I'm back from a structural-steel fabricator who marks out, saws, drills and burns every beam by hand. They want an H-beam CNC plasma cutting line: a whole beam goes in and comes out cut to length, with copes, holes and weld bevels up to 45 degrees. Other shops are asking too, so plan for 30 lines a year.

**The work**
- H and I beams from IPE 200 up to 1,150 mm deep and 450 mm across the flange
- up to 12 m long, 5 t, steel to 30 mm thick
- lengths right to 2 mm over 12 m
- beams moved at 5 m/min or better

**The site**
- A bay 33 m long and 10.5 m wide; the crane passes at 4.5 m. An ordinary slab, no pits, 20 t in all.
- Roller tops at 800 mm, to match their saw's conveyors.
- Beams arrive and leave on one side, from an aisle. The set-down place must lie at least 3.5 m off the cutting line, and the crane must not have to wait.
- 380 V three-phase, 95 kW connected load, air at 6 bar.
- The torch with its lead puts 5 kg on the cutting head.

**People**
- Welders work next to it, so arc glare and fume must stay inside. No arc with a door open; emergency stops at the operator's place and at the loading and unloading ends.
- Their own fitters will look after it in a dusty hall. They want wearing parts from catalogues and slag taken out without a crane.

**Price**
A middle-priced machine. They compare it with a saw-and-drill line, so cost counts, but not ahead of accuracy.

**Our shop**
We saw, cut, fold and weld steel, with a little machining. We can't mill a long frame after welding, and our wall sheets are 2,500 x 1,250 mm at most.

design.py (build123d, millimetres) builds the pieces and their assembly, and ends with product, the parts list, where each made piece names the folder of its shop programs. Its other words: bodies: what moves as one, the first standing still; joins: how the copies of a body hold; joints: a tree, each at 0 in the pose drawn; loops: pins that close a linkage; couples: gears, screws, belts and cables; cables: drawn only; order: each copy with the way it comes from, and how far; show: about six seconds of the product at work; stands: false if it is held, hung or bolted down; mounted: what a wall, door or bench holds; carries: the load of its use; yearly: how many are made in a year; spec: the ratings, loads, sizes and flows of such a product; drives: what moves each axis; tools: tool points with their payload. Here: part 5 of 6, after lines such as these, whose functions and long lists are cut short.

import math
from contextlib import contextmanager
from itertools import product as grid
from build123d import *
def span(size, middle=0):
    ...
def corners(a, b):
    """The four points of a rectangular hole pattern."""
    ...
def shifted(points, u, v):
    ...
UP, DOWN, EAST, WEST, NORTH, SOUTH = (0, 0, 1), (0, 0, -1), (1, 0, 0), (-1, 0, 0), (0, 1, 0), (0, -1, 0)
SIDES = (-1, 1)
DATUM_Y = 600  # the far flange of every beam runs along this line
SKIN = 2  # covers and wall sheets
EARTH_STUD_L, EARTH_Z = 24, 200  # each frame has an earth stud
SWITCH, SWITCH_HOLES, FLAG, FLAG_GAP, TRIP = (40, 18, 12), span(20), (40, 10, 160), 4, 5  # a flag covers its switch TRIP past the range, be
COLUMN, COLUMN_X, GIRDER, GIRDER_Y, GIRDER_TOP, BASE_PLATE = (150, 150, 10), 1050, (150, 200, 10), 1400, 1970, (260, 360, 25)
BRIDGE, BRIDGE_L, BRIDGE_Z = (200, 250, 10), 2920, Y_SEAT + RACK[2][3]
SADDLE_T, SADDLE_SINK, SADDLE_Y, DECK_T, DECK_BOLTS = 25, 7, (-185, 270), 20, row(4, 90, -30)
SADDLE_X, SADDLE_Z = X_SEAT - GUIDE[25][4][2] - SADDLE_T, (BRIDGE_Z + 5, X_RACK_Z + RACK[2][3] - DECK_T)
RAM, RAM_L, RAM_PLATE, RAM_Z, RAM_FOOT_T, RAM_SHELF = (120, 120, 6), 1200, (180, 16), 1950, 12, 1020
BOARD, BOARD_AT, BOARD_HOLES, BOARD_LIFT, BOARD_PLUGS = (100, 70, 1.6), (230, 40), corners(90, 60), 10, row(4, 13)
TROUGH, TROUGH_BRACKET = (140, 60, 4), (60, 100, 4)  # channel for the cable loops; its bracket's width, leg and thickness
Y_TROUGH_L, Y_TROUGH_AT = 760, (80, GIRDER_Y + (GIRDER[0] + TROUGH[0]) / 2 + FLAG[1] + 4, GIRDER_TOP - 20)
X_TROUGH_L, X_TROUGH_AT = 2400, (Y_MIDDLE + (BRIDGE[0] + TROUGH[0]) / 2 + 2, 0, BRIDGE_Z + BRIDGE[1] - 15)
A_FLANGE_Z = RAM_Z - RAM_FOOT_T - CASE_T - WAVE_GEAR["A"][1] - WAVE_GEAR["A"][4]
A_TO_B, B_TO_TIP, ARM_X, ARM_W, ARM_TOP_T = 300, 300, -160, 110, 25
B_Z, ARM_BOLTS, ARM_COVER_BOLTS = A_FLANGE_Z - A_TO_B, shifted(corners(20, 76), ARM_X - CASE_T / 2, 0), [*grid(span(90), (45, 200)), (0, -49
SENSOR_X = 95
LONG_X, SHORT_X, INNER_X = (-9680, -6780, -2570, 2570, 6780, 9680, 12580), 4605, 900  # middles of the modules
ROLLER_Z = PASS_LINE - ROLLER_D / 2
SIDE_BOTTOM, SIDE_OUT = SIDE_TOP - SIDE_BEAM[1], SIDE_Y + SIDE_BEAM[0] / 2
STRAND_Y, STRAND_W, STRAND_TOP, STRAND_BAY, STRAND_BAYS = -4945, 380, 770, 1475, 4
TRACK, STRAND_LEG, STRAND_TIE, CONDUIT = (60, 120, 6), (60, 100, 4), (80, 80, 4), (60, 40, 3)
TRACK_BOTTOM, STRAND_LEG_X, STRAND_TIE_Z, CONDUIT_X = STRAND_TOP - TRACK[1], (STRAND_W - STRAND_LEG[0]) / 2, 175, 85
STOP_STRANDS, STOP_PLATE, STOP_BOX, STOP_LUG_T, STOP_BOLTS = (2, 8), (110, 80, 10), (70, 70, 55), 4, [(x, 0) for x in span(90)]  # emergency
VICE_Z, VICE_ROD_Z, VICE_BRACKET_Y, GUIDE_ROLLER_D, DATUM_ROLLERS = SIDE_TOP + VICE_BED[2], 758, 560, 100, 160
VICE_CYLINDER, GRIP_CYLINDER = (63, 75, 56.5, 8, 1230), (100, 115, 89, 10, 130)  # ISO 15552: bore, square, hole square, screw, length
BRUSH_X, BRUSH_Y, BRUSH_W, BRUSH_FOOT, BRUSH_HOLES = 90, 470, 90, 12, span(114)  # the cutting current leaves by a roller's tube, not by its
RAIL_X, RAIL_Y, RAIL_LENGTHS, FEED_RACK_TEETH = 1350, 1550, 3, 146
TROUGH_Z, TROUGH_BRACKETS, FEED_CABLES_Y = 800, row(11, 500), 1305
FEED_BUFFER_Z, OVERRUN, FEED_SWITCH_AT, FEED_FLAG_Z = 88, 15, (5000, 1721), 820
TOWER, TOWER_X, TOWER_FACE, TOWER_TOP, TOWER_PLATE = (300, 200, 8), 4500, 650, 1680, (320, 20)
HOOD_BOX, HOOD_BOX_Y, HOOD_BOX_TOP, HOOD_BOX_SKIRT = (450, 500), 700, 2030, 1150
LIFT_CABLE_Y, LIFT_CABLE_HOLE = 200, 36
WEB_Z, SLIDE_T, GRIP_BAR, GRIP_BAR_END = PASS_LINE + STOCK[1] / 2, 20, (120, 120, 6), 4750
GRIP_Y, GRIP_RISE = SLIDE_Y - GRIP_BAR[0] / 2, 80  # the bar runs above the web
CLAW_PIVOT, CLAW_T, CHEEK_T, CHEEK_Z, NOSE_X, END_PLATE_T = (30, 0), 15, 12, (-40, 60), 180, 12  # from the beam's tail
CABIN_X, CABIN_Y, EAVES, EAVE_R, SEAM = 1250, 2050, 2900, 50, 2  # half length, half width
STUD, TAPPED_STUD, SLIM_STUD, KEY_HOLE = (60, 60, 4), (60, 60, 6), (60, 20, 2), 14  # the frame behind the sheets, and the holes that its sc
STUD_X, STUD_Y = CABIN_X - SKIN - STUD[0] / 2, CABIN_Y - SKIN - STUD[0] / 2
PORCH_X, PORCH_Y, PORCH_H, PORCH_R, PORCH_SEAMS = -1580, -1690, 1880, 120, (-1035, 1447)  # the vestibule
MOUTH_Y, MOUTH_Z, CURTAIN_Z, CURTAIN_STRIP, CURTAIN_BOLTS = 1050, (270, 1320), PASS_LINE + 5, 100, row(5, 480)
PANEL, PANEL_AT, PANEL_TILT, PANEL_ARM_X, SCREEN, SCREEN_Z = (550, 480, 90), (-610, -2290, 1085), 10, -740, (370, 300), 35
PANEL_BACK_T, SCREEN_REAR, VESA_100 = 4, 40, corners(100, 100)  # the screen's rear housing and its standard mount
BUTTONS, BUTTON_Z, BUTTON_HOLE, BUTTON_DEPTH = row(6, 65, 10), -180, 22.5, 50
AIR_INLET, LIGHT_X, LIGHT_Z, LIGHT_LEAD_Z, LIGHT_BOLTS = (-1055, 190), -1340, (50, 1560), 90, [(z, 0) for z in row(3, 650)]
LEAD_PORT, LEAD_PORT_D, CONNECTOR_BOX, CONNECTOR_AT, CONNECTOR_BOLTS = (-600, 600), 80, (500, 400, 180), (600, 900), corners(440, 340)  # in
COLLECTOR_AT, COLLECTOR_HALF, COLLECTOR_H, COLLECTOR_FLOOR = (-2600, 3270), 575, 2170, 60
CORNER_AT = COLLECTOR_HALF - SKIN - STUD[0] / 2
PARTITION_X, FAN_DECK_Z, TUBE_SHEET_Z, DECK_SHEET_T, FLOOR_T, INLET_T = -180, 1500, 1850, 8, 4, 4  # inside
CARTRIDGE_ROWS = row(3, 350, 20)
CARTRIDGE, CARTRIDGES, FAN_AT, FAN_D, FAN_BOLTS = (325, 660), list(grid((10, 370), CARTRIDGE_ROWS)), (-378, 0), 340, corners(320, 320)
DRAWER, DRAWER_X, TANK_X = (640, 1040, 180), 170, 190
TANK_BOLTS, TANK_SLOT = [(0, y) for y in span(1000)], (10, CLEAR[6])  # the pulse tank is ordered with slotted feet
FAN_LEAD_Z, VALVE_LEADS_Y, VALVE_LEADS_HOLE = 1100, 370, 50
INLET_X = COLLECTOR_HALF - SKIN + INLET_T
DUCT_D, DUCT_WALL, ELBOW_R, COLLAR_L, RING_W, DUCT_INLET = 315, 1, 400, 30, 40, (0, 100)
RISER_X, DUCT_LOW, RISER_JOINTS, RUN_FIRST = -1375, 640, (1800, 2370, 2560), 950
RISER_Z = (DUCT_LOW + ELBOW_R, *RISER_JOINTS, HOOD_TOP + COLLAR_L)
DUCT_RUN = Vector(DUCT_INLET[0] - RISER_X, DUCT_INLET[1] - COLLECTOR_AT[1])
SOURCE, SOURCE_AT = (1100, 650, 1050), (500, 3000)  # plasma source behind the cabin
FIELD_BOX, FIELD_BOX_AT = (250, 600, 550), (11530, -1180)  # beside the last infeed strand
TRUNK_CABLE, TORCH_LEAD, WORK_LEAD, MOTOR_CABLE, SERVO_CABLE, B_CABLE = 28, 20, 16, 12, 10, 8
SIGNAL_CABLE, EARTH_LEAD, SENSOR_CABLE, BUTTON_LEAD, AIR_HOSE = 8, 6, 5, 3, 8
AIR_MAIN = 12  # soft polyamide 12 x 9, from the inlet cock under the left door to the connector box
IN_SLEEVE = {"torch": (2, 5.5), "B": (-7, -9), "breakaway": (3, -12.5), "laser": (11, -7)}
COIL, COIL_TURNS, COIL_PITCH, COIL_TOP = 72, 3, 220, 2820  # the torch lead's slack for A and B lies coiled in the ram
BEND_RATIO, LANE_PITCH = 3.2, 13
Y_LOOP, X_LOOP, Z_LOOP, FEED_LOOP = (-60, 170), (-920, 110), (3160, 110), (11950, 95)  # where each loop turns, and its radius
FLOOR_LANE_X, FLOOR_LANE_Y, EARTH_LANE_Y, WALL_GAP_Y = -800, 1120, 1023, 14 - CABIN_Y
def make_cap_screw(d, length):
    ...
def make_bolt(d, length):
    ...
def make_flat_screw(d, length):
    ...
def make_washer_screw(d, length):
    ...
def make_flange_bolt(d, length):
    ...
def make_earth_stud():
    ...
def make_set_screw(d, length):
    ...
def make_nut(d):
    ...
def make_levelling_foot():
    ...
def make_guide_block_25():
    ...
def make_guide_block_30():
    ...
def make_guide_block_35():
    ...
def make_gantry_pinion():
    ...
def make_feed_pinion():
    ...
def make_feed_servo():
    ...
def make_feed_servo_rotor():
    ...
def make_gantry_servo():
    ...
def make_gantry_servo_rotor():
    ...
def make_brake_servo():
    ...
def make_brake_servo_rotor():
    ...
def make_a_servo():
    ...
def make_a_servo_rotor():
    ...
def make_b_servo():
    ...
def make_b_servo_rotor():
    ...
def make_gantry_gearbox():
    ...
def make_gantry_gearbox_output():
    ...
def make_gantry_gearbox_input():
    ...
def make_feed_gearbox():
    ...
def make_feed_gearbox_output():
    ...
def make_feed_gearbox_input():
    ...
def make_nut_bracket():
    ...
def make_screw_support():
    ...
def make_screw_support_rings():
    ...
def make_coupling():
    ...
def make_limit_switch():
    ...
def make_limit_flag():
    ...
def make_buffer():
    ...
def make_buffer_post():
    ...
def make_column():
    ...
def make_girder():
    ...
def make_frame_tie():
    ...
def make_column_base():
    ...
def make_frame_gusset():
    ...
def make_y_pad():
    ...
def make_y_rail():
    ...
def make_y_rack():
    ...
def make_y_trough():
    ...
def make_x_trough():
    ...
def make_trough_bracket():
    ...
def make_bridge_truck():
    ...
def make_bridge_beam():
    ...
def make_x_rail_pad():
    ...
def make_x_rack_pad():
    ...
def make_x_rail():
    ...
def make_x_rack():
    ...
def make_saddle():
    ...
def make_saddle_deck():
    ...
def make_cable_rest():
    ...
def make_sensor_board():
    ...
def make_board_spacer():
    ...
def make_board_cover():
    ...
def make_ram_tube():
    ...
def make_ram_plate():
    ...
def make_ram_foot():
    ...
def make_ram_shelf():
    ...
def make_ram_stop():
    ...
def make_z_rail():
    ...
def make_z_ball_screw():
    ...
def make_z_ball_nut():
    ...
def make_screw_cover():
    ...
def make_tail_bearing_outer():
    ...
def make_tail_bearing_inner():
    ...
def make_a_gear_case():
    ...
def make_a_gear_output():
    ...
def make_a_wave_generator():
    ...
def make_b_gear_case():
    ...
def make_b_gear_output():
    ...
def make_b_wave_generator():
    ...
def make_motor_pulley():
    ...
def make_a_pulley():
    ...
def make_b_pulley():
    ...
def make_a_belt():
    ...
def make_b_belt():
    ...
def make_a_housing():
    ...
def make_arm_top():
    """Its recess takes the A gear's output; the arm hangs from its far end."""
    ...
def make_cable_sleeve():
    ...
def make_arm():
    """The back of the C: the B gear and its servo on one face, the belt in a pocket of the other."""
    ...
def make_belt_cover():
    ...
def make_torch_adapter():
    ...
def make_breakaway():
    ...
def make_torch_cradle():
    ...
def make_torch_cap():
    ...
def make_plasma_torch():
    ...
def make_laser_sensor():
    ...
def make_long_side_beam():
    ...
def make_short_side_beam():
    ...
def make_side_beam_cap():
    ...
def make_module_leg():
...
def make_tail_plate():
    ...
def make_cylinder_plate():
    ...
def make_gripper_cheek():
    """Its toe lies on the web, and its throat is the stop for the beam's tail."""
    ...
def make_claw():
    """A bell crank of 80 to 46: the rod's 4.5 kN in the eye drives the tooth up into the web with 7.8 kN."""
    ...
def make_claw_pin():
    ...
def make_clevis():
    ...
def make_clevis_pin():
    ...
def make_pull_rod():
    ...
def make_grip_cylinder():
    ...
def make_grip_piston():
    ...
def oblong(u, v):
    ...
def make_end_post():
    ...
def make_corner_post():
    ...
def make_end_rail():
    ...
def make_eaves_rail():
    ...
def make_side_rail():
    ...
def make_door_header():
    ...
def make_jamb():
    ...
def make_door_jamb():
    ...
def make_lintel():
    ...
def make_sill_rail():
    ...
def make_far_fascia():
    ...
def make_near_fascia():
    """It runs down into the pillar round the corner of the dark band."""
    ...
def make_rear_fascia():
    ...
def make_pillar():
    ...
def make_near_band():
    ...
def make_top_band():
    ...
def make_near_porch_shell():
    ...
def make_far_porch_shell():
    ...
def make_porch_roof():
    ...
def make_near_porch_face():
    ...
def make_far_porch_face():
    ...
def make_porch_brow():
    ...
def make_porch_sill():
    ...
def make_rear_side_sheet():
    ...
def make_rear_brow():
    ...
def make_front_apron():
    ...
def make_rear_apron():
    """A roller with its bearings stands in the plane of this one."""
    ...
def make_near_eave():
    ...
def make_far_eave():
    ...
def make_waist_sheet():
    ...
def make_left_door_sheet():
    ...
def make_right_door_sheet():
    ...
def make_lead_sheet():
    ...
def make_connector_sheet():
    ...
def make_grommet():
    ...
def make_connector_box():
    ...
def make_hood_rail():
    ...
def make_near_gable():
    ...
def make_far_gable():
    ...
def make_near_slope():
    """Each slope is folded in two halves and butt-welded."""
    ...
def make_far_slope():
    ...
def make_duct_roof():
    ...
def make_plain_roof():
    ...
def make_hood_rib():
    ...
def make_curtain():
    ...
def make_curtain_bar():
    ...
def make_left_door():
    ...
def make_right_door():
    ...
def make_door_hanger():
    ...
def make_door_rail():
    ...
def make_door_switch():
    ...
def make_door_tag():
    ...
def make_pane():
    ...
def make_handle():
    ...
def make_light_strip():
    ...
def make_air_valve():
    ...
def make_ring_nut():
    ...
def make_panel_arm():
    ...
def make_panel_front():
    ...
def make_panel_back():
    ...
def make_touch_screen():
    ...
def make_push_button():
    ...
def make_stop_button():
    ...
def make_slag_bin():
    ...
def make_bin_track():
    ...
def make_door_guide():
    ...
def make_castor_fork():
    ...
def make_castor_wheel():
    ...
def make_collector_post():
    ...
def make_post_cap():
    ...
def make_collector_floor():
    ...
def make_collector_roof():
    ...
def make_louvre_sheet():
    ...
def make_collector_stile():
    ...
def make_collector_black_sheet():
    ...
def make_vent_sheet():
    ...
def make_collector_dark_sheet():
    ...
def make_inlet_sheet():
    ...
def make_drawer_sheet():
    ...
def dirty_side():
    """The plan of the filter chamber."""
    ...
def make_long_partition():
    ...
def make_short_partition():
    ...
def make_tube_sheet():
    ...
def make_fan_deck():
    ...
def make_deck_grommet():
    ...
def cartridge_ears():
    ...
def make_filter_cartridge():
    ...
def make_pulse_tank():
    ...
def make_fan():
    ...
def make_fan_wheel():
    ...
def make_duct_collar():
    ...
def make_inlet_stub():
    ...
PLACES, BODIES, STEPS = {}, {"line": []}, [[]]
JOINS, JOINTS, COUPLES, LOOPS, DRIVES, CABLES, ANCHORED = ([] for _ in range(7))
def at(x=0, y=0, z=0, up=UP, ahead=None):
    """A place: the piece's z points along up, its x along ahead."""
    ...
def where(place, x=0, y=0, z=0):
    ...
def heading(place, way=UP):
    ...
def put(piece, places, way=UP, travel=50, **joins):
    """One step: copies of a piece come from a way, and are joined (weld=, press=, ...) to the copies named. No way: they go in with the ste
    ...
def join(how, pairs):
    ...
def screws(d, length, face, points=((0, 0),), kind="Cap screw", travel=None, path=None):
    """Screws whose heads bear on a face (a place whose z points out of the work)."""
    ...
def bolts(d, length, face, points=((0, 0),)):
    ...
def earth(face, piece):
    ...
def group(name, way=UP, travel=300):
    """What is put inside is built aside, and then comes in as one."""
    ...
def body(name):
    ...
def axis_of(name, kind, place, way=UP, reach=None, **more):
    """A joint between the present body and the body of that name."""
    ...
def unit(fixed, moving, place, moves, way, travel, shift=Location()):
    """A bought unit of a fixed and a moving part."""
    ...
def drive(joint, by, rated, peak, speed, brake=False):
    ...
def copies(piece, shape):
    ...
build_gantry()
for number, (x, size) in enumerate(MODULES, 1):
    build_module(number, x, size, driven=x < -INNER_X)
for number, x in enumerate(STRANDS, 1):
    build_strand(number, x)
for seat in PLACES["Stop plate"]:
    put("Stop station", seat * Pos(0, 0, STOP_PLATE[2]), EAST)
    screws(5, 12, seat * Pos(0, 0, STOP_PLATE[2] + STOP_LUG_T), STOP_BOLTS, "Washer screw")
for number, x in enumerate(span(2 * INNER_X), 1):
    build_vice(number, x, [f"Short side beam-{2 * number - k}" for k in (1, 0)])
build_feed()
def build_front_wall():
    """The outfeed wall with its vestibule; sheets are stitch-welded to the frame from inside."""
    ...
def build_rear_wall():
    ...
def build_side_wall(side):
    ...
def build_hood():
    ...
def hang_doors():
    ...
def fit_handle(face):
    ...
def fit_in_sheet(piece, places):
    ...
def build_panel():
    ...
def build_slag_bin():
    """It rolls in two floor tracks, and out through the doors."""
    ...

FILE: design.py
def build_cabin():
    build_slag_bin()
    build_front_wall()
    build_rear_wall()
    for side in SIDES:
        build_side_wall(side)
    build_hood()
    build_panel()
    lamp, box = at(LIGHT_X, PORCH_Y, sum(LIGHT_Z) / 2, SOUTH, UP), at(CONNECTOR_AT[0], CABIN_Y, CONNECTOR_AT[1], NORTH)
    put("Light strip", lamp, SOUTH)
    screws(5, 12, lamp * at(z=-SKIN, up=DOWN), LIGHT_BOLTS, "Washer screw")
    put("Connector box", box, NORTH)
    bolts(8, 16, box * at(z=-SKIN, up=DOWN), CONNECTOR_BOLTS)
    put("Grommet", at(LEAD_PORT[0], CABIN_Y - SKIN / 2, LEAD_PORT[1], SOUTH), NORTH, 20)
    fit_in_sheet("Air valve", [at(AIR_INLET[0], -CABIN_Y, AIR_INLET[1], SOUTH)])
    for side, x in zip(SIDES, (PORCH_X + SKIN + STUD[0], STUD_X - STUD[0] / 2)):
        inside = at(x, 0, MOUTH_Z[1] + STUD[0] / 2, ahead=(-side, 0, 0))
        put("Curtain", at(min(x, x - 3 * side)), (-side, 0, 0), 20)
        put("Curtain bar", inside * Pos(3, 0), (-side, 0, 0), 20)
        screws(4, 16, inside * at(8, up=EAST), [(y, 0) for y in CURTAIN_BOLTS], "Washer screw")
    hang_doors()


build_cabin()


def build_collector():
    """Fume rises through six cartridges, crosses under the roof, and the fan blows it out at the louvres."""
    origin, wall, posts_at = at(*COLLECTOR_AT), COLLECTOR_HALF - SKIN / 2, corners(2 * CORNER_AT, 2 * CORNER_AT)
    with group("collector", NORTH, 500):
        posts = put("Collector post", [origin * Pos(*point) for point in posts_at])
        ANCHORED.extend(posts)
        join("weld", zip(put("Post cap", [origin * Pos(*point, COLLECTOR_H - SKIN - 8) for point in posts_at]), posts))
        floor = put("Collector floor", origin * Pos(0, 0, COLLECTOR_FLOOR), DOWN, 100, weld=posts)
        partition = put("Long partition", origin * Pos(PARTITION_X - SKIN / 2, 0), weld=floor)
        baffle = put("Short partition", origin * Pos(0, dirty_side()[1][0] + SKIN / 2), weld=[floor, partition])
        deck = put("Fan deck", origin * Pos(0, 0, FAN_DECK_Z), UP, 700, weld=[partition, *posts[:2]])
        top = put("Tube sheet", origin * Pos(0, 0, TUBE_SHEET_Z), UP, 400, weld=[partition, baffle])
        for piece, way, others in (("Louvre sheet", SOUTH, [posts[0], floor]), ("Collector stile", SOUTH, [top, floor]), ("Collector black sheet", SOUTH, [posts[2], floor]), ("Vent sheet", WEST, [posts[0], deck]),
                                   ("Collector dark sheet", WEST, [posts[1], deck]), ("Drawer sheet", NORTH, posts[1::2]), ("Inlet sheet", EAST, posts[2:])):
            panel = put(piece, origin * Pos(wall * way[0], wall * way[1]), way, weld=others)
        join("weld", [("Collector stile-1", "Louvre sheet-1"), ("Collector stile-1", "Collector black sheet-1"), ("Vent sheet-1", "Collector dark sheet-1")])
        earth(origin * at(-CORNER_AT, COLLECTOR_HALF, EARTH_Z, NORTH), "Drawer sheet-1")
        stub = put("Inlet stub", origin * at(INLET_X, 0, DUCT_LOW, EAST), EAST, weld=panel)
        put("Deck grommet", origin * at(FAN_AT[0], VALVE_LEADS_Y, FAN_DECK_Z - DECK_SHEET_T / 2, DOWN), UP, 700)
        fan = origin * Pos(*FAN_AT, FAN_DECK_Z)
        drive("fan", unit("Fan", "Fan wheel", fan, axis_of("fan", "hinge", fan), UP, 1250), 12.8, 19, 24600)
        screws(8, 16, fan * Pos(0, 0, 4), FAN_BOLTS, "Washer screw")
        put("Filter cartridge", [origin * Pos(*point, TUBE_SHEET_Z) for point in CARTRIDGES], UP, 1000)
        bolts(6, 12, origin * Pos(0, 0, TUBE_SHEET_Z + 4), [point for middle in CARTRIDGES for point in shifted(cartridge_ears(), *middle)])
        put("Pulse tank", origin * Pos(TANK_X, 0, TUBE_SHEET_Z), UP, 350)
        screws(6, 14, origin * Pos(TANK_X, 0, TUBE_SHEET_Z + 4), TANK_BOLTS, "Washer screw")
        put("Grommet", origin * at(FAN_AT[0], wall, FAN_LEAD_Z, SOUTH), NORTH, 20)
        put("Collector roof", origin * Pos(0, 0, COLLECTOR_H - SKIN))
        bolts(8, 16, origin * Pos(0, 0, COLLECTOR_H - SKIN + 3), posts_at)
        with group("dust drawer", NORTH, DRAWER[1] + 20):
            put("Dust drawer", origin * Pos(DRAWER_X, COLLECTOR_HALF - DRAWER[1] / 2, COLLECTOR_FLOOR + FLOOR_T / 2), rests=floor)
            fit_handle(origin * at(DRAWER_X, COLLECTOR_HALF, COLLECTOR_FLOOR + (FLOOR_T + DRAWER[2]) / 2, NORTH))
    return stub


def add_duct(piece, place, before):
    """A clamp ring, and the next length in it."""
    ring = put("Duct clip", place, heading(place), clamp=before)
    return put(piece, place, heading(place), clamp=ring)


def build_duct(stub):
    y, way = COLLECTOR_AT[1], tuple(DUCT_RUN.normalized())
    last = add_duct("Elbow", at(RISER_X - ELBOW_R, y, DUCT_LOW, EAST, UP), stub)
    for piece, z in zip(("Riser foot", "Riser middle", "Riser sleeve", "Riser head"), RISER_Z):
        last = add_duct(piece, at(RISER_X, y, z, ahead=(1, 1.6, 0)), last)
    rings = put("Duct clip", [at(RISER_X, y, RISER_Z[-1], ahead=(1, 1.6, 0)), at(*DUCT_INLET, RISER_Z[-1], ahead=(1, 1, 0))])
    run = at(RISER_X, y, RISER_Z[-1] + ELBOW_R, way, DOWN)
    with group("duct run", UP, 200):
        first = end = put("Elbow", at(RISER_X, y, RISER_Z[-1], UP, way))
        for piece, along in (("Short run", ELBOW_R), ("Long run", ELBOW_R + RUN_FIRST), ("Elbow", DUCT_RUN.length - ELBOW_R)):
            end = add_duct(piece, run * Pos(0, 0, along), end)
    join("clamp", zip(rings * 2, (last, "Duct collar-1", first, end)))


build_duct(build_collector())
ANCHORED.append(put("Plasma source", at(*SOURCE_AT), NORTH, 500))
ANCHORED.append(put("Field box", at(*FIELD_BOX_AT), UP, 900))
with body("C"):
    put("H beam", at(0, DATUM_Y, WEB_Z), WEST, 4000)


# ---------------------------------------------------------------- cables and hoses

def cable(d, *route, finish="black rubber"):
    """A run through corners (x, y, z, and a radius of its own); a name sets the body for the corners after it."""
    on, stations = "line", []
    for item in route:
        if isinstance(item, str):
            on = item
        else:
            stations.append((on, Vector(*item[:3]), item[3] if len(item) > 3 else BEND_RATIO * d))
    ways = [(b[1] - a[1]).normalized() for a, b in zip(stations, stations[1:])]
    through = [(*stations[0][:2], ways[0])]
    for (on, corner, radius), before, after in zip(stations[1:], ways, ways[1:]):
        back = radius * math.tan(math.radians(before.get_angle(after)) / 2)
        for point, way in ((corner - before * back, before), (corner + after * back, after)):
            if (point - through[-1][1]).length > 1:
                through.append((on, point, way))
    through.append((*stations[-1][:2], ways[-1]))
    CABLES.append({"d": d, "finish": finish, "through": [[on, [round(v, 1) for v in point], [round(v, 3) for v in way]] for on, point, way in through]})


def hose(*route, d=AIR_HOSE):
    cable(d, *route, finish="#2f6fb6 plastic")


def plug(piece, flange, length, k=0):
    """The last two points of a servo's hybrid cable."""
    return [where(PLACES[piece][k], flange / 2 + 14 + out, 0, 24 - length) for out in (45, 0)]


def switch_lead(k):
    """The last two points of a limit switch's cable."""
    return [where(PLACES["Limit switch"][k], -SWITCH[0] / 2 - out, 0, SWITCH[2] / 2) for out in (40, 0)]


def from_box(x, z, y):
    """Out of the connector box's back, into the cabin as far as y."""
    return [(CONNECTOR_AT[0] + x, v, CONNECTOR_AT[1] + z) for v in (CABIN_Y, y)]


def under_box(x, y, d):
    """Out of the connector box's bottom, down to the floor."""
    return [(CONNECTOR_AT[0] + x, CABIN_Y + y, z) for z in (CONNECTOR_AT[1] - 200, d / 2)]


def to_bridge(lane, d):
    """Up beside the far girder, round the Y loop, to the head of the X trough."""
    (turn, radius), y = Y_LOOP, Y_TROUGH_AT[1] + lane
    low, high = (place[2] + TROUGH[2] + d / 2 for place in (Y_TROUGH_AT, X_TROUGH_AT))
    return [(CONNECTOR_AT[0] + lane, y, low), (turn, y, low, radius), "Y", (turn, y, high, radius), (X_TROUGH_AT[0] + lane, y, high)]


def to_saddle(lane, d, y):
    """On round the X loop, and back as far as y."""
    (turn, radius), route = X_LOOP, to_bridge(lane, d)
    x, _, z = route[-1]
    return [*route, (x, 0, z), "X", (x, turn, z, radius), (x, turn, z + 2 * radius, radius), (x, y, z + 2 * radius)]


def over_ram(x, y, z):
    """The Z loop, from the saddle over into the ram at (x, y)."""
    top, radius = Z_LOOP
    return [(x, y - 2 * radius, z), (x, y - 2 * radius, top, radius), "Z", (x, y, top, radius)]


def to_ram(lane, d, x, y):
    route = to_saddle(lane, d, y - 2 * Z_LOOP[1])
    return [*route, *over_ram(x, y, route[-1][2])]


def wire_gantry():
    def start(lane):
        return from_box(lane, 0, Y_TROUGH_AT[1] + lane)

    y1, y2, x_plug = (plug("Gantry servo", 80, 120, k) for k in range(3))
    z_plug, a_plug, b_plug = plug("Brake servo", 80, 144), plug("A servo", 60, 105), plug("B servo", 60, 110)
    y_switch, *x_switches = (switch_lead(k) for k in range(3))
    run_x, _, run_z = to_bridge(0, SERVO_CABLE)[-1]
    top_z, board_z, under = run_z + 2 * X_LOOP[1], SADDLE_Z[1] + DECK_T + BOARD_LIFT + BOARD[2] + 4, A_FLANGE_Z - ARM_TOP_T - 38
    cable(SERVO_CABLE, *start(56), *to_bridge(56, SERVO_CABLE), (run_x + 56, -1245, run_z), (y1[0][0], -1245, y1[0][2]), *y1)
    cable(SERVO_CABLE, *start(-48), *to_bridge(-48, SERVO_CABLE), (y2[0][0], y2[0][1] + 110, run_z), *y2)
    cable(SENSOR_CABLE, *start(-60), *to_bridge(-60, SENSOR_CABLE), *[(run_x - 60, y, BRIDGE_Z + 50) for y in (Y_TROUGH_AT[1] - 60, y_switch[0][1])], *y_switch)
    cable(SERVO_CABLE, *start(31), *to_saddle(31, SERVO_CABLE, x_plug[0][1]), *x_plug)
    cable(SERVO_CABLE, *start(18), *to_saddle(18, SERVO_CABLE, -180), (z_plug[0][0], -180, top_z), (z_plug[0][0], -180, z_plug[0][2], Z_LOOP[1]), "Z", *z_plug)
    cable(SERVO_CABLE, *start(-32), *to_ram(-32, SERVO_CABLE, -80, -40), (-80, -40, a_plug[0][2] + 250), (*a_plug[0][:2], a_plug[0][2] + 80), *a_plug)
    b_way, torch_way = IN_SLEEVE["B"], IN_SLEEVE["torch"]
    cable(B_CABLE, *start(-18), *to_ram(-18, B_CABLE, *b_way), (*b_way, RAM_Z), "A", (*b_way, under), (b_plug[1][0], 0, under), b_plug[1])
    port, south = (LEAD_PORT[0] + 15, LEAD_PORT[1]), SOURCE_AT[1] - SOURCE[1] / 2
    lead = [(x, y, port[1]) for x, y in ((200, south), (200, 2450), (port[0], 2450), (port[0], Y_TROUGH_AT[1]), (CONNECTOR_AT[0], Y_TROUGH_AT[1]))]
    coil = [(*oblong(span(COIL), span(COIL))[(k + 2) % 4], COIL_TOP - k * COIL_PITCH / 4) for k in range(4 * COIL_TURNS + 2)]
    ends = [(*torch_way, z) for z in (COIL_TOP + COIL_PITCH / 2, coil[-1][2] - COIL_PITCH / 2)]
    cable(TORCH_LEAD, *lead, *to_ram(0, TORCH_LEAD, *torch_way), ends[0], *coil, ends[1], (*torch_way, A_FLANGE_Z - ARM_TOP_T), "B", (0, 0, B_Z + 75))
    for side, brush in zip(SIDES, PLACES["Earthing brush"]):
        (x, y, z), lane = where(brush, 80, 0, ROLLER_Z - VICE_Z), 10 * side
        route = [(u, v, port[1] - lane) for u, v in ((100, south), (100, 2500), (port[0] - 30, 2500), (port[0] - 30, 1700), (x, 1700), (x, 1300))]
        cable(WORK_LEAD, *route, (x, SIDE_OUT + 150, z), (x, y + BRUSH_W / 2, z))
    cable(SIGNAL_CABLE, *start(43), *to_saddle(43, SIGNAL_CABLE, BOARD_AT[1]), (340, BOARD_AT[1], board_z), (BOARD_AT[0] + BOARD[0] / 2 - 2, BOARD_AT[1], board_z))
    plugs = [["X", *[(x, BOARD_AT[1] + y, board_z) for x in (BOARD_AT[0] - BOARD[0] / 2 + 2, 150 - 8 * k)]] for k, y in enumerate(BOARD_PLUGS)]
    for (*route, (x, y, _)), (_, end) in zip(plugs, x_switches):
        cable(SENSOR_CABLE, *route, (x, y, end[2]), (x, *end[1:]), end)
    ends = ([(25, -60, under), (-60, -60, B_Z + 90), "B", (-60, 0, B_Z + 60), (-60, 0, B_Z + 33)], [(SENSOR_X - 20, -7, under)])
    for route, (u, v), end in zip(plugs[2:], (IN_SLEEVE["breakaway"], IN_SLEEVE["laser"]), ends):
        x, y, z = *route[-1][:2], top_z + 50 + v
        cable(SENSOR_CABLE, *route, (x, y, z), (x, v - 2 * Z_LOOP[1], z), *over_ram(u, v, z), (u, v, RAM_Z), "A", (u, v, under), *end)


def across_floor(k, d, y):
    """From the connector box over the cabin's floor, as far as y."""
    lane = LANE_PITCH * k
    start = from_box(-100 - lane, -60, 1850 + lane)
    return [*start, (*start[1][:2], d / 2), (FLOOR_LANE_X - lane, start[1][1], d / 2), (FLOOR_LANE_X - lane, y, d / 2)]


def wire_panel():
    """Up behind the wall sheet and through the arm; the stop button has a cable of its own, the others hang on the screen's inputs."""
    back, sockets, contacts = PLACES["Panel back"][0], SCREEN_REAR + PANEL_BACK_T, PANEL[2] - BUTTON_DEPTH

    def in_panel(*points):
        return [where(back, *point) for point in points]

    def to_panel(k, d, x):
        return [*across_floor(k, d, WALL_GAP_Y), (PANEL_AT[0] + x, WALL_GAP_Y, PANEL_AT[2])]

    cable(SIGNAL_CABLE, *to_panel(-1, SIGNAL_CABLE, -165), *in_panel((-165, 16, sockets)))
    cable(SENSOR_CABLE, *to_panel(0, SENSOR_CABLE, -175), *in_panel((-175, 16, 18), (-175, BUTTON_Z, 18), (BUTTONS[-1], BUTTON_Z, 18), (BUTTONS[-1], BUTTON_Z, contacts)))
    for x in BUTTONS[:-1]:
        cable(BUTTON_LEAD, *in_panel((x, BUTTON_Z, contacts), (x, BUTTON_Z, 28), (x, -100, 28), (x, -100, sockets)))


def wire_cabin():
    gap, low = WALL_GAP_Y, AIR_MAIN / 2
    hose(*across_floor(1, AIR_MAIN, gap), (AIR_INLET[0], gap, low), (AIR_INLET[0], gap, AIR_INLET[1] - 11), d=AIR_MAIN)
    cable(SENSOR_CABLE, *across_floor(2, SENSOR_CABLE, -1620), (LIGHT_X, -1620, SENSOR_CABLE / 2), (LIGHT_X, -1620, LIGHT_LEAD_Z), (LIGHT_X, PORCH_Y, LIGHT_LEAD_Z))
    for k, switch in enumerate(reversed(PLACES["Door switch"])):
        start, x, end = from_box(-100 + 8 * k, 60, STUD_Y - 36 - 8 * k), 36 - STUD_X + 8 * k, where(switch, 0, -SWITCH[1] / 2, SWITCH[2] / 2)
        far, near = start[1][1], 8 * k - 22 - STUD_Y
        cable(SENSOR_CABLE, *start, *[(u, v, end[2]) for u, v in ((start[1][0], far), (x, far), (x, near), (end[0], near))], end)
    for k, (x, y) in enumerate(grid(span(2 * INNER_X), span(VICE_CYLINDER[4] - 32, VICE_BRACKET_Y + VICE_CYLINDER[4] / 2))):
        start, side = from_box(80 + LANE_PITCH * k, -60, 1930 - LANE_PITCH * k), x - math.copysign(130, x)
        hose(*start, (*start[1][:2], VICE_ROD_Z), (side, start[1][1], VICE_ROD_Z), (side, y, VICE_ROD_Z), (x - math.copysign(VICE_CYLINDER[1] / 2, x), y, VICE_ROD_Z))


def to_carriage(k, d, x, y):
    """Round the cabin, along the feed trough and its loop, and over the carriage plate to (x, y)."""
    lane, (turn, radius) = LANE_PITCH * k, FEED_LOOP
    start, corner, run, low = under_box(130 + lane, 80 + lane, d), RAIL_X - 50 + lane, FEED_CABLES_Y + lane, TROUGH_Z + TROUGH[2] + d / 2
    high = low + 2 * radius
    return [*start, (corner, *start[1][1:]), (corner, run, d / 2), (corner, run, low), (turn, run, low, radius), (turn, run, high, radius), "C", (x, run, high), (x, y, high)]


def wire_feed():
    feed, lift, switch, riser = plug("Feed servo", 130, 200), plug("Brake servo", 80, 144, 1), switch_lead(3), (TOWER_X, HOOD_BOX_Y + LIFT_CABLE_Y)
    cable(SENSOR_CABLE, *to_carriage(1, SENSOR_CABLE, FEED_SWITCH_AT[0], RAIL_Y), *switch)
    cable(MOTOR_CABLE, *to_carriage(2, MOTOR_CABLE, *feed[0][:2]), *feed)
    cable(SERVO_CABLE, *to_carriage(0, SERVO_CABLE, *riser), (*riser, lift[1][2]), lift[1])
    for k, along in ((-1, 16), (-2, GRIP_CYLINDER[4] - 16)):
        x, top = GRIP_BAR_END + 2 * END_PLATE_T + along, WEB_Z + GRIP_RISE + GRIP_CYLINDER[1] / 2
        hose(*to_carriage(k, AIR_HOSE, x, GRIP_Y + 240), (x, GRIP_Y + 240, top + 250, 120), "gripper lift", (x, GRIP_Y, top + 250, 120), (x, GRIP_Y, top))


def along_outfeed(k, x, d=MOTOR_CABLE):
    """On the floor round the vestibule and behind the conveyor, as far as x."""
    lane = LANE_PITCH * (k - 5.5)
    start, corner, y = under_box(-120 - lane, 95 + lane, d), PORCH_X - 120 - lane, FLOOR_LANE_Y + lane
    return [*start, (corner, *start[1][1:]), (corner, y, d / 2), (x, y, d / 2)]


def along_infeed(k, x, d=MOTOR_CABLE):
    """From the field box under the conveyor and back along it, as far as x."""
    lane, z = LANE_PITCH * (k - 3.5), d / 2
    corner, y = FIELD_BOX_AT[0] + lane, FLOOR_LANE_Y + lane
    return [(corner, FIELD_BOX_AT[1] + FIELD_BOX[1] / 2 - 15, z), (corner, y, z), (x, y, z)]


def wire_conveyors():
    lanes = {along_outfeed: iter(range(12)), along_infeed: iter(range(8))}
    trunk = along_infeed(9, RAIL_X + 10, TRUNK_CABLE)
    cable(TRUNK_CABLE, *trunk, (trunk[-1][0], CABIN_Y + 140, TRUNK_CABLE / 2), *reversed(under_box(210, 140, TRUNK_CABLE)))
    for place in PLACES["Roller gearmotor"]:
        x, y, z = where(place, 120, 0, -270)
        route = along_outfeed(next(lanes[along_outfeed]), x + 50)
        cable(MOTOR_CABLE, *route, (x + 50, y, MOTOR_CABLE / 2), (x + 50, y, z), (x, y, z))
    for number, (haul, jack) in enumerate(zip(PLACES["Haul gearmotor"], PLACES["Jack"]), 1):
        x, y, z = where(haul, -115, 300, 0)
        along = along_infeed if x > 0 else along_outfeed
        cable(MOTOR_CABLE, *along(next(lanes[along]), x - 110), (x - 110, y, z), (x, y, z))
        x, y, z = where(jack, -40, -230, -95)
        route, low = along(next(lanes[along]), x), STRAND_TIE_Z + (STRAND_TIE[1] + MOTOR_CABLE) / 2
        radius = (z - low) / 2
        cable(MOTOR_CABLE, *route, (*route[-1][:2], low), (x, STRAND_Y + 3 * STRAND_BAY, low), f"transfer {number}", (x, y - 320, low, radius), (x, y - 320, z, radius), (x, y, z))


def wire_stops():
    """Down to the floor and along the strand; the infeed's joins the trunk cable in the field box."""
    low = SENSOR_CABLE / 2
    for station in PLACES["Stop station"]:
        x, y, z = where(station, 0, -STOP_BOX[1] / 2, STOP_BOX[2] - 15)
        if x < 0:
            route = along_outfeed(12, x, SENSOR_CABLE)
        else:
            front = FIELD_BOX_AT[1] - FIELD_BOX[1] / 2 + 15
            route = [(FIELD_BOX_AT[0], front, low), (FIELD_BOX_AT[0], front - 100, low), (x, front - 100, low)]
        cable(SENSOR_CABLE, *route, (x, y, low), (x, y, z))


def to_collector(k, d):
    """On the floor round the collector, and in through the grommet in its back."""
    lane, (x, y) = LANE_PITCH * k, COLLECTOR_AT
    start, front, side, back, port = under_box(20 - lane, 140, d), CABIN_Y + 300 - lane, x - COLLECTOR_HALF - 60 - lane, y + COLLECTOR_HALF + 70 + lane, x + FAN_AT[0] + lane
    return [*start, *[(u, v, d / 2) for u, v in ((start[1][0], front), (side, front), (side, back), (port, back))], (port, back, FAN_LEAD_Z)]


def wire_collector():
    (x, y), tank_z = COLLECTOR_AT, TUBE_SHEET_Z + 130
    coils, over = [(x + TANK_X, y + v, tank_z + 120) for v in CARTRIDGE_ROWS], tank_z + 155
    cable(MOTOR_CABLE, *to_collector(0, MOTOR_CABLE), (x + FAN_AT[0], y + 110, FAN_LEAD_Z))
    cable(SIGNAL_CABLE, *to_collector(-1, SIGNAL_CABLE), *[(x + FAN_AT[0] - LANE_PITCH, y + VALVE_LEADS_Y, z) for z in (FAN_LEAD_Z, over)], (*coils[-1][:2], over), coils[-1])
    for first, second in zip(coils, coils[1:]):
        cable(SENSOR_CABLE, *[(first[0], v, z) for v, z in ((first[1] + 20, first[2]), (first[1] + 20, over), (second[1] - 20, over), (second[1] - 20, second[2]))])
    hose(*to_collector(1, AIR_HOSE), *[(x + FAN_AT[0] + LANE_PITCH, y + VALVE_LEADS_Y, z) for z in (FAN_LEAD_Z, tank_z + 70)], (x + TANK_X - 40, y + VALVE_LEADS_Y, tank_z + 70))


def wire_source():
    """Its mains, its signals and its air."""
    def route(x, d):
        start, south = under_box(x, 150, d), SOURCE_AT[1] - SOURCE[1] / 2
        return [*start, *[(start[1][0], south - 120, z) for z in (d / 2, 300)], (start[1][0], south, 300)]

    cable(TRUNK_CABLE, *route(110, TRUNK_CABLE))
    cable(SIGNAL_CABLE, *route(60, SIGNAL_CABLE))
    hose(*route(75, AIR_HOSE))


def bond(*route):
    cable(EARTH_LEAD, *route, finish="#9ab52a plastic")


def below_stud(stud, side, floor=0):
    """From an earth stud's nut down to the floor."""
    x, y, z = where(stud, z=EARTH_STUD_L - 6)
    return [(x + side * EARTH_LEAD / 2, y, level) for level in (z - 6, floor + EARTH_LEAD / 2)]


def to_earth_lane(stud, side):
    route = below_stud(stud, side)
    x, y, z = route[-1]
    return route if y == EARTH_LANE_Y else [*route, (x, EARTH_LANE_Y, z)]


def wire_earth():
    """From the earth bar in the connector box to cutting frame, cabin and collector, and from frame to frame along the line."""
    frame, *line, cabin, collector = PLACES["Earth stud"]
    outfeed, infeed = (sorted((stud for stud in line if side * (stud.position.X - PORCH_X) > 0), key=lambda stud: side * stud.position.X) for side in SIDES)
    for k, route in enumerate((below_stud(cabin, 0), to_earth_lane(infeed[0], -1), below_stud(frame, 0, BASE_PLATE[2]))):
        start, (x, y, z) = from_box(20 * k - 40, -80, 1780 - 20 * k), route[-1]
        way = [(x, start[1][1])] if k != 1 else [(FLOOR_LANE_X + 40, v) for v in (start[1][1], y + 40)] + [(x, y + 40)]
        bond(*start, (*start[1][:2], z), *[(*point, z) for point in way], *route[1::-1])
    first = below_stud(outfeed[0], 1)
    bond(*along_outfeed(-1, first[0][0], EARTH_LEAD), *reversed(first))
    for side, studs in zip(SIDES, (outfeed, infeed)):
        for near, far in zip(studs, studs[1:]):
            bond(*to_earth_lane(near, side), *reversed(to_earth_lane(far, -side)))
    route, last = to_collector(2, EARTH_LEAD)[:-2], below_stud(collector, 0)
    bond(*route, (last[0][0], *route[-1][1:]), *reversed(last))


wire_gantry()
wire_panel()
wire_cabin()
wire_feed()
wire_conveyors()
wire_stops()
wire_collector()
wire_source()
wire_earth()

if __name__ == "__main__":
    assembly = Compound(children=[
        *copies("Column base", make_column_base()),  # Column base
        *copies("Column", make_column()),  # Column
        *copies("Girder", make_girder()),  # Girder
        *copies("Frame tie", make_frame_tie()),  # Frame tie
        *copies("Frame gusset", make_frame_gusset()),  # Frame gusset
        *copies("Y pad", make_y_pad()),  # Y pad
        *copies("Trough bracket", make_trough_bracket()),  # Trough bracket
        *copies("Limit flag", make_limit_flag()),  # Limit flag
        *copies("Y trough", make_y_trough()),  # Y trough
        *copies("Earth stud", make_earth_stud()),  # Earth stud
        *copies("Y rack", make_y_rack()),  # Y rack
        *copies("Cap screw M6x30", make_cap_screw(6, 30)),  # Cap screw M6x30
        *copies("Buffer post", make_buffer_post()),  # Buffer post
        *copies("Cap screw M8x45", make_cap_screw(8, 45)),  # Cap screw M8x45
        *copies("Buffer", make_buffer()),  # Buffer
        *copies("Y rail", make_y_rail()),  # Y rail
        *copies("Guide block 30", make_guide_block_30()),  # Guide block 30
        *copies("Cap screw M8x30", make_cap_screw(8, 30)),  # Cap screw M8x30
        *copies("Bridge beam", make_bridge_beam()),  # Bridge beam
        *copies("Bridge truck", make_bridge_truck()),  # Bridge truck
        *copies("X rail pad", make_x_rail_pad()),  # X rail pad
        *copies("X rack pad", make_x_rack_pad()),  # X rack pad
        *copies("X trough", make_x_trough()),  # X trough
        *copies("Gantry gearbox", make_gantry_gearbox()),  # Gantry gearbox
        *copies("Gantry gearbox output", make_gantry_gearbox_output()),  # Gantry gearbox output
        *copies("Gantry gearbox input", make_gantry_gearbox_input()),  # Gantry gearbox input
        *copies("Cap screw M6x20", make_cap_screw(6, 20)),  # Cap screw M6x20
        *copies("Gantry pinion", make_gantry_pinion()),  # Gantry pinion
        *copies("Set screw M6x10", make_set_screw(6, 10)),  # Set screw M6x10
        *copies("Gantry servo", make_gantry_servo()),  # Gantry servo
        *copies("Gantry servo rotor", make_gantry_servo_rotor()),  # Gantry servo rotor
        *copies("Limit switch", make_limit_switch()),  # Limit switch
        *copies("Cap screw M4x20", make_cap_screw(4, 20)),  # Cap screw M4x20
        *copies("Washer screw M8x30", make_washer_screw(8, 30)),  # Washer screw M8x30
        *copies("X rack", make_x_rack()),  # X rack
        *copies("X rail", make_x_rail()),  # X rail
        *copies("Guide block 25", make_guide_block_25()),  # Guide block 25
        *copies("Cap screw M6x25", make_cap_screw(6, 25)),  # Cap screw M6x25
        *copies("Ram foot", make_ram_foot()),  # Ram foot
        *copies("Ram tube", make_ram_tube()),  # Ram tube
        *copies("Ram plate", make_ram_plate()),  # Ram plate
        *copies("Ram shelf", make_ram_shelf()),  # Ram shelf
        *copies("Z rail", make_z_rail()),  # Z rail
        *copies("Saddle", make_saddle()),  # Saddle
        *copies("Washer screw M6x35", make_washer_screw(6, 35)),  # Washer screw M6x35
        *copies("Nut bracket", make_nut_bracket()),  # Nut bracket
        *copies("Cap screw M8x40", make_cap_screw(8, 40)),  # Cap screw M8x40
        *copies("Ram stop", make_ram_stop()),  # Ram stop
        *copies("Z ball screw", make_z_ball_screw()),  # Z ball screw
        *copies("Z ball nut", make_z_ball_nut()),  # Z ball nut
        *copies("Tail bearing outer", make_tail_bearing_outer()),  # Tail bearing outer
        *copies("Tail bearing inner", make_tail_bearing_inner()),  # Tail bearing inner
        *copies("Screw support", make_screw_support()),  # Screw support
        *copies("Screw support rings", make_screw_support_rings()),  # Screw support rings
        *copies("Cap screw M8x25", make_cap_screw(8, 25)),  # Cap screw M8x25
        *copies("Coupling", make_coupling()),  # Coupling
        *copies("Set screw M6x12", make_set_screw(6, 12)),  # Set screw M6x12
        *copies("Brake servo", make_brake_servo()),  # Brake servo
        *copies("Brake servo rotor", make_brake_servo_rotor()),  # Brake servo rotor
        *copies("A housing", make_a_housing()),  # A housing
        *copies("A gear case", make_a_gear_case()),  # A gear case
        *copies("A gear output", make_a_gear_output()),  # A gear output
        *copies("A wave generator", make_a_wave_generator()),  # A wave generator
        *copies("A pulley", make_a_pulley()),  # A pulley

        *copies("Set screw M4x10", make_set_screw(4, 10)),  # Set screw M4x10
        *copies("Cap screw M5x35", make_cap_screw(5, 35)),  # Cap screw M5x35
        *copies("A servo", make_a_servo()),  # A servo
        *copies("A servo rotor", make_a_servo_rotor()),  # A servo rotor
        *copies("Motor pulley", make_motor_pulley()),  # Motor pulley
        *copies("A belt", make_a_belt()),  # A belt
        *copies("Washer screw M4x20", make_washer_screw(4, 20)),  # Washer screw M4x20
        *copies("Arm top", make_arm_top()),  # Arm top
        *copies("Cable sleeve", make_cable_sleeve()),  # Cable sleeve
        *copies("Laser sensor", make_laser_sensor()),  # Laser sensor
        *copies("Cap screw M5x40", make_cap_screw(5, 40)),  # Cap screw M5x40
        *copies("Arm", make_arm()),  # Arm
        *copies("B gear case", make_b_gear_case()),  # B gear case
        *copies("B gear output", make_b_gear_output()),  # B gear output
        *copies("B wave generator", make_b_wave_generator()),  # B wave generator
        *copies("B pulley", make_b_pulley()),  # B pulley
        *copies("Cap screw M3x25", make_cap_screw(3, 25)),  # Cap screw M3x25
        *copies("B servo", make_b_servo()),  # B servo
        *copies("B servo rotor", make_b_servo_rotor()),  # B servo rotor
        *copies("B belt", make_b_belt()),  # B belt
        *copies("Belt cover", make_belt_cover()),  # Belt cover
        *copies("Cap screw M4x10", make_cap_screw(4, 10)),  # Cap screw M4x10
        *copies("Torch adapter", make_torch_adapter()),  # Torch adapter
        *copies("Cap screw M3x16", make_cap_screw(3, 16)),  # Cap screw M3x16
        *copies("Breakaway", make_breakaway()),  # Breakaway
        *copies("Cap screw M5x20", make_cap_screw(5, 20)),  # Cap screw M5x20
        *copies("Torch cradle", make_torch_cradle()),  # Torch cradle
        *copies("Plasma torch", make_plasma_torch()),  # Plasma torch
        *copies("Torch cap", make_torch_cap()),  # Torch cap
        *copies("Cap screw M6x50", make_cap_screw(6, 50)),  # Cap screw M6x50
        *copies("Screw cover", make_screw_cover()),  # Screw cover
        *copies("Cap screw M5x10", make_cap_screw(5, 10)),  # Cap screw M5x10
        *copies("Saddle deck", make_saddle_deck()),  # Saddle deck
        *copies("Board spacer", make_board_spacer()),  # Board spacer
        *copies("Sensor board", make_sensor_board()),  # Sensor board
        *copies("Cap screw M3x6", make_cap_screw(3, 6)),  # Cap screw M3x6
        *copies("Board cover", make_board_cover()),  # Board cover
        *copies("Cable rest", make_cable_rest()),  # Cable rest
        *copies("Cap screw M6x16", make_cap_screw(6, 16)),  # Cap screw M6x16
        *copies("Short side beam", make_short_side_beam()),  # Short side beam
        *copies("Module tie", make_module_tie()),  # Module tie
        *copies("Module leg", make_module_leg()),  # Module leg
        *copies("Short stretcher", make_short_stretcher()),  # Short stretcher
        *copies("Module sole", make_module_sole()),  # Module sole
        *copies("Side beam cap", make_side_beam_cap()),  # Side beam cap
        *copies("Levelling foot", make_levelling_foot()),  # Levelling foot
        *copies("Roller tube", make_roller_tube()),  # Roller tube
        *copies("Idle journal", make_idle_journal()),  # Idle journal
        *copies("Pillow block", make_pillow_block()),  # Pillow block
        *copies("Pillow insert", make_pillow_insert()),  # Pillow insert
        *copies("Flange bolt M12x30", make_flange_bolt(12, 30)),  # Flange bolt M12x30
        *copies("Long side beam", make_long_side_beam()),  # Long side beam
        *copies("Long stretcher", make_long_stretcher()),  # Long stretcher
        *copies("Roller motor plate", make_roller_motor_plate()),  # Roller motor plate
        *copies("Guard post", make_guard_post()),  # Guard post
        *copies("Drive journal", make_drive_journal()),  # Drive journal
        *copies("Key", make_key()),  # Key
        *copies("Roller sprocket", make_roller_sprocket()),  # Roller sprocket
        *copies("Set screw M8x16", make_set_screw(8, 16)),  # Set screw M8x16
        *copies("Roller gearmotor", make_roller_gearmotor()),  # Roller gearmotor
        *copies("Roller gearmotor shaft", make_roller_gearmotor_shaft()),  # Roller gearmotor shaft
        *copies("Bolt M8x20", make_bolt(8, 20)),  # Bolt M8x20
        *copies("Motor sprocket", make_motor_sprocket()),  # Motor sprocket
        *copies("Set screw M8x20", make_set_screw(8, 20)),  # Set screw M8x20
        *copies("Drive chain", make_drive_chain()),  # Drive chain
        *copies("Roller chain", make_roller_chain()),  # Roller chain
        *copies("Long guard", make_long_guard()),  # Long guard
        *copies("Bolt M8x16", make_bolt(8, 16)),  # Bolt M8x16
        *copies("Drive guard", make_drive_guard()),  # Drive guard
        *copies("Short guard", make_short_guard()),  # Short guard
        *copies("Strand track", make_strand_track()),  # Strand track
        *copies("Strand leg", make_strand_leg()),  # Strand leg
        *copies("Strand tie", make_strand_tie()),  # Strand tie
        *copies("Strand sole", make_strand_sole()),  # Strand sole
        *copies("Haul plate", make_haul_plate()),  # Haul plate
        *copies("Strand conduit", make_strand_conduit()),  # Strand conduit
        *copies("Idler hanger", make_idler_hanger()),  # Idler hanger
        *copies("Datum stop", make_datum_stop()),  # Datum stop
        *copies("Stop plate", make_stop_plate()),  # Stop plate
        *copies("Stop station", make_stop_station()),  # Stop station
        *copies("Trolley", make_trolley()),  # Trolley
        *copies("Chain dog", make_chain_dog()),  # Chain dog
        *copies("Lift guide", make_lift_guide()),  # Lift guide
        *copies("Lift bush", make_lift_bush()),  # Lift bush
        *copies("Jack", make_jack()),  # Jack
        *copies("Jack ram", make_jack_ram()),  # Jack ram
        *copies("Bolt M12x25", make_bolt(12, 25)),  # Bolt M12x25
        *copies("Track roller", make_track_roller()),  # Track roller
        *copies("Nut M20", make_nut(20)),  # Nut M20
        *copies("Lift bar", make_lift_bar()),  # Lift bar
        *copies("Lift pin", make_lift_pin()),  # Lift pin
        *copies("Flat screw M20x70", make_flat_screw(20, 70)),  # Flat screw M20x70
        *copies("Flat screw M12x60", make_flat_screw(12, 60)),  # Flat screw M12x60
        *copies("Track stop", make_track_stop()),  # Track stop
        *copies("Strand shelf", make_strand_shelf()),  # Strand shelf
        *copies("Strand cap", make_strand_cap()),  # Strand cap
        *copies("Haul gearmotor", make_haul_gearmotor()),  # Haul gearmotor
        *copies("Haul gearmotor shaft", make_haul_gearmotor_shaft()),  # Haul gearmotor shaft
        *copies("Bolt M10x25", make_bolt(10, 25)),  # Bolt M10x25
        *copies("Haul sprocket", make_haul_sprocket()),  # Haul sprocket
        *copies("Idler axle", make_idler_axle()),  # Idler axle
        *copies("Idler sleeve", make_idler_sleeve()),  # Idler sleeve
        *copies("Idler sprocket", make_idler_sprocket()),  # Idler sprocket
        *copies("Set screw M6x8", make_set_screw(6, 8)),  # Set screw M6x8
        *copies("Haul chain", make_haul_chain()),  # Haul chain
        *copies("Nut M10", make_nut(10)),  # Nut M10
        *copies("Bolt M10x110", make_bolt(10, 110)),  # Bolt M10x110
        *copies("Vice bed", make_vice_bed()),  # Vice bed
        *copies("Vice bracket", make_vice_bracket()),  # Vice bracket
        *copies("Datum post", make_datum_post()),  # Datum post
        *copies("Earthing brush", make_earthing_brush()),  # Earthing brush
        *copies("Vice rail", make_vice_rail()),  # Vice rail
        *copies("Vice jaw", make_vice_jaw()),  # Vice jaw
        *copies("Jaw lug", make_jaw_lug()),  # Jaw lug
        *copies("Washer screw M6x30", make_washer_screw(6, 30)),  # Washer screw M6x30
        *copies("Guide roller stud", make_guide_roller_stud()),  # Guide roller stud
        *copies("Guide roller", make_guide_roller()),  # Guide roller
        *copies("Vice cylinder", make_vice_cylinder()),  # Vice cylinder
        *copies("Vice piston", make_vice_piston()),  # Vice piston
        *copies("Rail beam", make_rail_beam()),  # Rail beam
        *copies("Rail flange", make_rail_flange()),  # Rail flange
        *copies("Feed rack pad", make_feed_rack_pad()),  # Feed rack pad
        *copies("Feed rail pad", make_feed_rail_pad()),  # Feed rail pad
        *copies("Feed trough", make_feed_trough()),  # Feed trough
        *copies("Pedestal side", make_pedestal_side()),  # Pedestal side
        *copies("Pedestal flank", make_pedestal_flank()),  # Pedestal flank
        *copies("Pedestal base", make_pedestal_base()),  # Pedestal base
        *copies("Feed stop", make_feed_stop()),  # Feed stop
        *copies("Feed rail", make_feed_rail()),  # Feed rail
        *copies("Cap screw M8x35", make_cap_screw(8, 35)),  # Cap screw M8x35
        *copies("Feed rack", make_feed_rack()),  # Feed rack
        *copies("Bolt M16x60", make_bolt(16, 60)),  # Bolt M16x60
        *copies("Nut M16", make_nut(16)),  # Nut M16
        *copies("Guide block 35", make_guide_block_35()),  # Guide block 35
        *copies("Carriage plate", make_carriage_plate()),  # Carriage plate
        *copies("Pinion guard", make_pinion_guard()),  # Pinion guard
        *copies("Tower tube", make_tower_tube()),  # Tower tube
        *copies("Tower plate", make_tower_plate()),  # Tower plate
        *copies("Tower shelf", make_tower_shelf()),  # Tower shelf
        *copies("Shelf grommet", make_shelf_grommet()),  # Shelf grommet
        *copies("Lift stop", make_lift_stop()),  # Lift stop
        *copies("Feed gearbox", make_feed_gearbox()),  # Feed gearbox
        *copies("Feed gearbox output", make_feed_gearbox_output()),  # Feed gearbox output
        *copies("Feed gearbox input", make_feed_gearbox_input()),  # Feed gearbox input
        *copies("Feed pinion", make_feed_pinion()),  # Feed pinion
        *copies("Feed servo", make_feed_servo()),  # Feed servo
        *copies("Feed servo rotor", make_feed_servo_rotor()),  # Feed servo rotor
        *copies("Lift rail", make_lift_rail()),  # Lift rail
        *copies("Gripper bar", make_gripper_bar()),  # Gripper bar
        *copies("Gripper slide", make_gripper_slide()),  # Gripper slide
        *copies("Tail plate", make_tail_plate()),  # Tail plate
        *copies("Nose plate", make_nose_plate()),  # Nose plate
        *copies("Gripper cheek", make_gripper_cheek()),  # Gripper cheek
        *copies("Cylinder plate", make_cylinder_plate()),  # Cylinder plate
        *copies("Grip cylinder", make_grip_cylinder()),  # Grip cylinder
        *copies("Grip piston", make_grip_piston()),  # Grip piston
        *copies("Cap screw M10x25", make_cap_screw(10, 25)),  # Cap screw M10x25
        *copies("Pull rod", make_pull_rod()),  # Pull rod
        *copies("Clevis", make_clevis()),  # Clevis
        *copies("Clevis pin", make_clevis_pin()),  # Clevis pin
        *copies("Claw", make_claw()),  # Claw
        *copies("Claw pin", make_claw_pin()),  # Claw pin
        *copies("Lift ball nut", make_lift_ball_nut()),  # Lift ball nut
        *copies("Lift ball screw", make_lift_ball_screw()),  # Lift ball screw
        *copies("Tower cover", make_tower_cover()),  # Tower cover
        *copies("Tower hood", make_tower_hood()),  # Tower hood
        *copies("Tower lid", make_tower_lid()),  # Tower lid
        *copies("Cap screw M6x12", make_cap_screw(6, 12)),  # Cap screw M6x12
        *copies("Washer screw M8x35", make_washer_screw(8, 35)),  # Washer screw M8x35
        *copies("Bin track", make_bin_track()),  # Bin track
        *copies("Slag bin", make_slag_bin()),  # Slag bin
        *copies("Castor fork", make_castor_fork()),  # Castor fork
        *copies("Castor wheel", make_castor_wheel()),  # Castor wheel
        *copies("Nut M12", make_nut(12)),  # Nut M12
        *copies("End post", make_end_post()),  # End post
        *copies("Eaves rail", make_eaves_rail()),  # Eaves rail
        *copies("End rail", make_end_rail()),  # End rail
        *copies("Jamb", make_jamb()),  # Jamb
        *copies("Far fascia", make_far_fascia()),  # Far fascia
        *copies("Near fascia", make_near_fascia()),  # Near fascia
        *copies("Pillar", make_pillar()),  # Pillar
        *copies("Near band", make_near_band()),  # Near band
        *copies("Top band", make_top_band()),  # Top band
        *copies("Near porch shell", make_near_porch_shell()),  # Near porch shell
        *copies("Far porch shell", make_far_porch_shell()),  # Far porch shell
        *copies("Porch roof", make_porch_roof()),  # Porch roof
        *copies("Near porch face", make_near_porch_face()),  # Near porch face
        *copies("Far porch face", make_far_porch_face()),  # Far porch face
        *copies("Lintel", make_lintel()),  # Lintel
        *copies("Porch brow", make_porch_brow()),  # Porch brow
        *copies("Sill rail", make_sill_rail()),  # Sill rail
        *copies("Porch sill", make_porch_sill()),  # Porch sill
        *copies("Front apron", make_front_apron()),  # Front apron
        *copies("Rear fascia", make_rear_fascia()),  # Rear fascia
        *copies("Rear side sheet", make_rear_side_sheet()),  # Rear side sheet
        *copies("Rear brow", make_rear_brow()),  # Rear brow
        *copies("Rear apron", make_rear_apron()),  # Rear apron
        *copies("Corner post", make_corner_post()),  # Corner post
        *copies("Side rail", make_side_rail()),  # Side rail
        *copies("Door header", make_door_header()),  # Door header
        *copies("Door jamb", make_door_jamb()),  # Door jamb
        *copies("Left door sheet", make_left_door_sheet()),  # Left door sheet
        *copies("Right door sheet", make_right_door_sheet()),  # Right door sheet
        *copies("Waist sheet", make_waist_sheet()),  # Waist sheet
        *copies("Near eave", make_near_eave()),  # Near eave
        *copies("Lead sheet", make_lead_sheet()),  # Lead sheet
        *copies("Connector sheet", make_connector_sheet()),  # Connector sheet
        *copies("Far eave", make_far_eave()),  # Far eave
        *copies("Hood rail", make_hood_rail()),  # Hood rail
        *copies("Near gable", make_near_gable()),  # Near gable
        *copies("Far gable", make_far_gable()),  # Far gable
        *copies("Hood rib", make_hood_rib()),  # Hood rib
        *copies("Near slope", make_near_slope()),  # Near slope
        *copies("Far slope", make_far_slope()),  # Far slope
        *copies("Plain roof", make_plain_roof()),  # Plain roof
        *copies("Duct roof", make_duct_roof()),  # Duct roof
        *copies("Duct collar", make_duct_collar()),  # Duct collar
        *copies("Panel arm", make_panel_arm()),  # Panel arm
        *copies("Panel back", make_panel_back()),  # Panel back
        *copies("Touch screen", make_touch_screen()),  # Touch screen
        *copies("Panel front", make_panel_front()),  # Panel front
        *copies("Push button", make_push_button()),  # Push button
        *copies("Ring nut", make_ring_nut()),  # Ring nut
        *copies("Stop button", make_stop_button()),  # Stop button
        *copies("Handle", make_handle()),  # Handle
        *copies("Cap screw M8x16", make_cap_screw(8, 16)),  # Cap screw M8x16
        *copies("Cap screw M4x8", make_cap_screw(4, 8)),  # Cap screw M4x8
        *copies("Light strip", make_light_strip()),  # Light strip
        *copies("Washer screw M5x12", make_washer_screw(5, 12)),  # Washer screw M5x12
        *copies("Connector box", make_connector_box()),  # Connector box
        *copies("Grommet", make_grommet()),  # Grommet
        *copies("Air valve", make_air_valve()),  # Air valve
        *copies("Curtain", make_curtain()),  # Curtain
        *copies("Curtain bar", make_curtain_bar()),  # Curtain bar
        *copies("Washer screw M4x16", make_washer_screw(4, 16)),  # Washer screw M4x16
        *copies("Door rail", make_door_rail()),  # Door rail
        *copies("Door switch", make_door_switch()),  # Door switch
        *copies("Left door", make_left_door()),  # Left door
        *copies("Door hanger", make_door_hanger()),  # Door hanger
        *copies("Door tag", make_door_tag()),  # Door tag
        *copies("Cap screw M4x16", make_cap_screw(4, 16)),  # Cap screw M4x16
        *copies("Pane", make_pane()),  # Pane
        *copies("Washer screw M6x14", make_washer_screw(6, 14)),  # Washer screw M6x14
        *copies("Door guide", make_door_guide()),  # Door guide
        *copies("Right door", make_right_door()),  # Right door
        *copies("Collector post", make_collector_post()),  # Collector post
        *copies("Post cap", make_post_cap()),  # Post cap
        *copies("Collector floor", make_collector_floor()),  # Collector floor
        *copies("Long partition", make_long_partition()),  # Long partition
        *copies("Short partition", make_short_partition()),  # Short partition
        *copies("Fan deck", make_fan_deck()),  # Fan deck
        *copies("Tube sheet", make_tube_sheet()),  # Tube sheet
        *copies("Louvre sheet", make_louvre_sheet()),  # Louvre sheet
        *copies("Collector stile", make_collector_stile()),  # Collector stile
        *copies("Collector black sheet", make_collector_black_sheet()),  # Collector black sheet
        *copies("Vent sheet", make_vent_sheet()),  # Vent sheet
        *copies("Collector dark sheet", make_collector_dark_sheet()),  # Collector dark sheet
        *copies("Drawer sheet", make_drawer_sheet()),  # Drawer sheet
        *copies("Inlet sheet", make_inlet_sheet()),  # Inlet sheet
        *copies("Inlet stub", make_inlet_stub()),  # Inlet stub
        *copies("Deck grommet", make_deck_grommet()),  # Deck grommet
        *copies("Fan", make_fan()),  # Fan
        *copies("Fan wheel", make_fan_wheel()),  # Fan wheel
        *copies("Washer screw M8x16", make_washer_screw(8, 16)),  # Washer screw M8x16
        *copies("Filter cartridge", make_filter_cartridge()),  # Filter cartridge
        *copies("Bolt M6x12", make_bolt(6, 12)),  # Bolt M6x12
        *copies("Pulse tank", make_pulse_tank()),  # Pulse tank
        *copies("Collector roof", make_collector_roof()),  # Collector roof
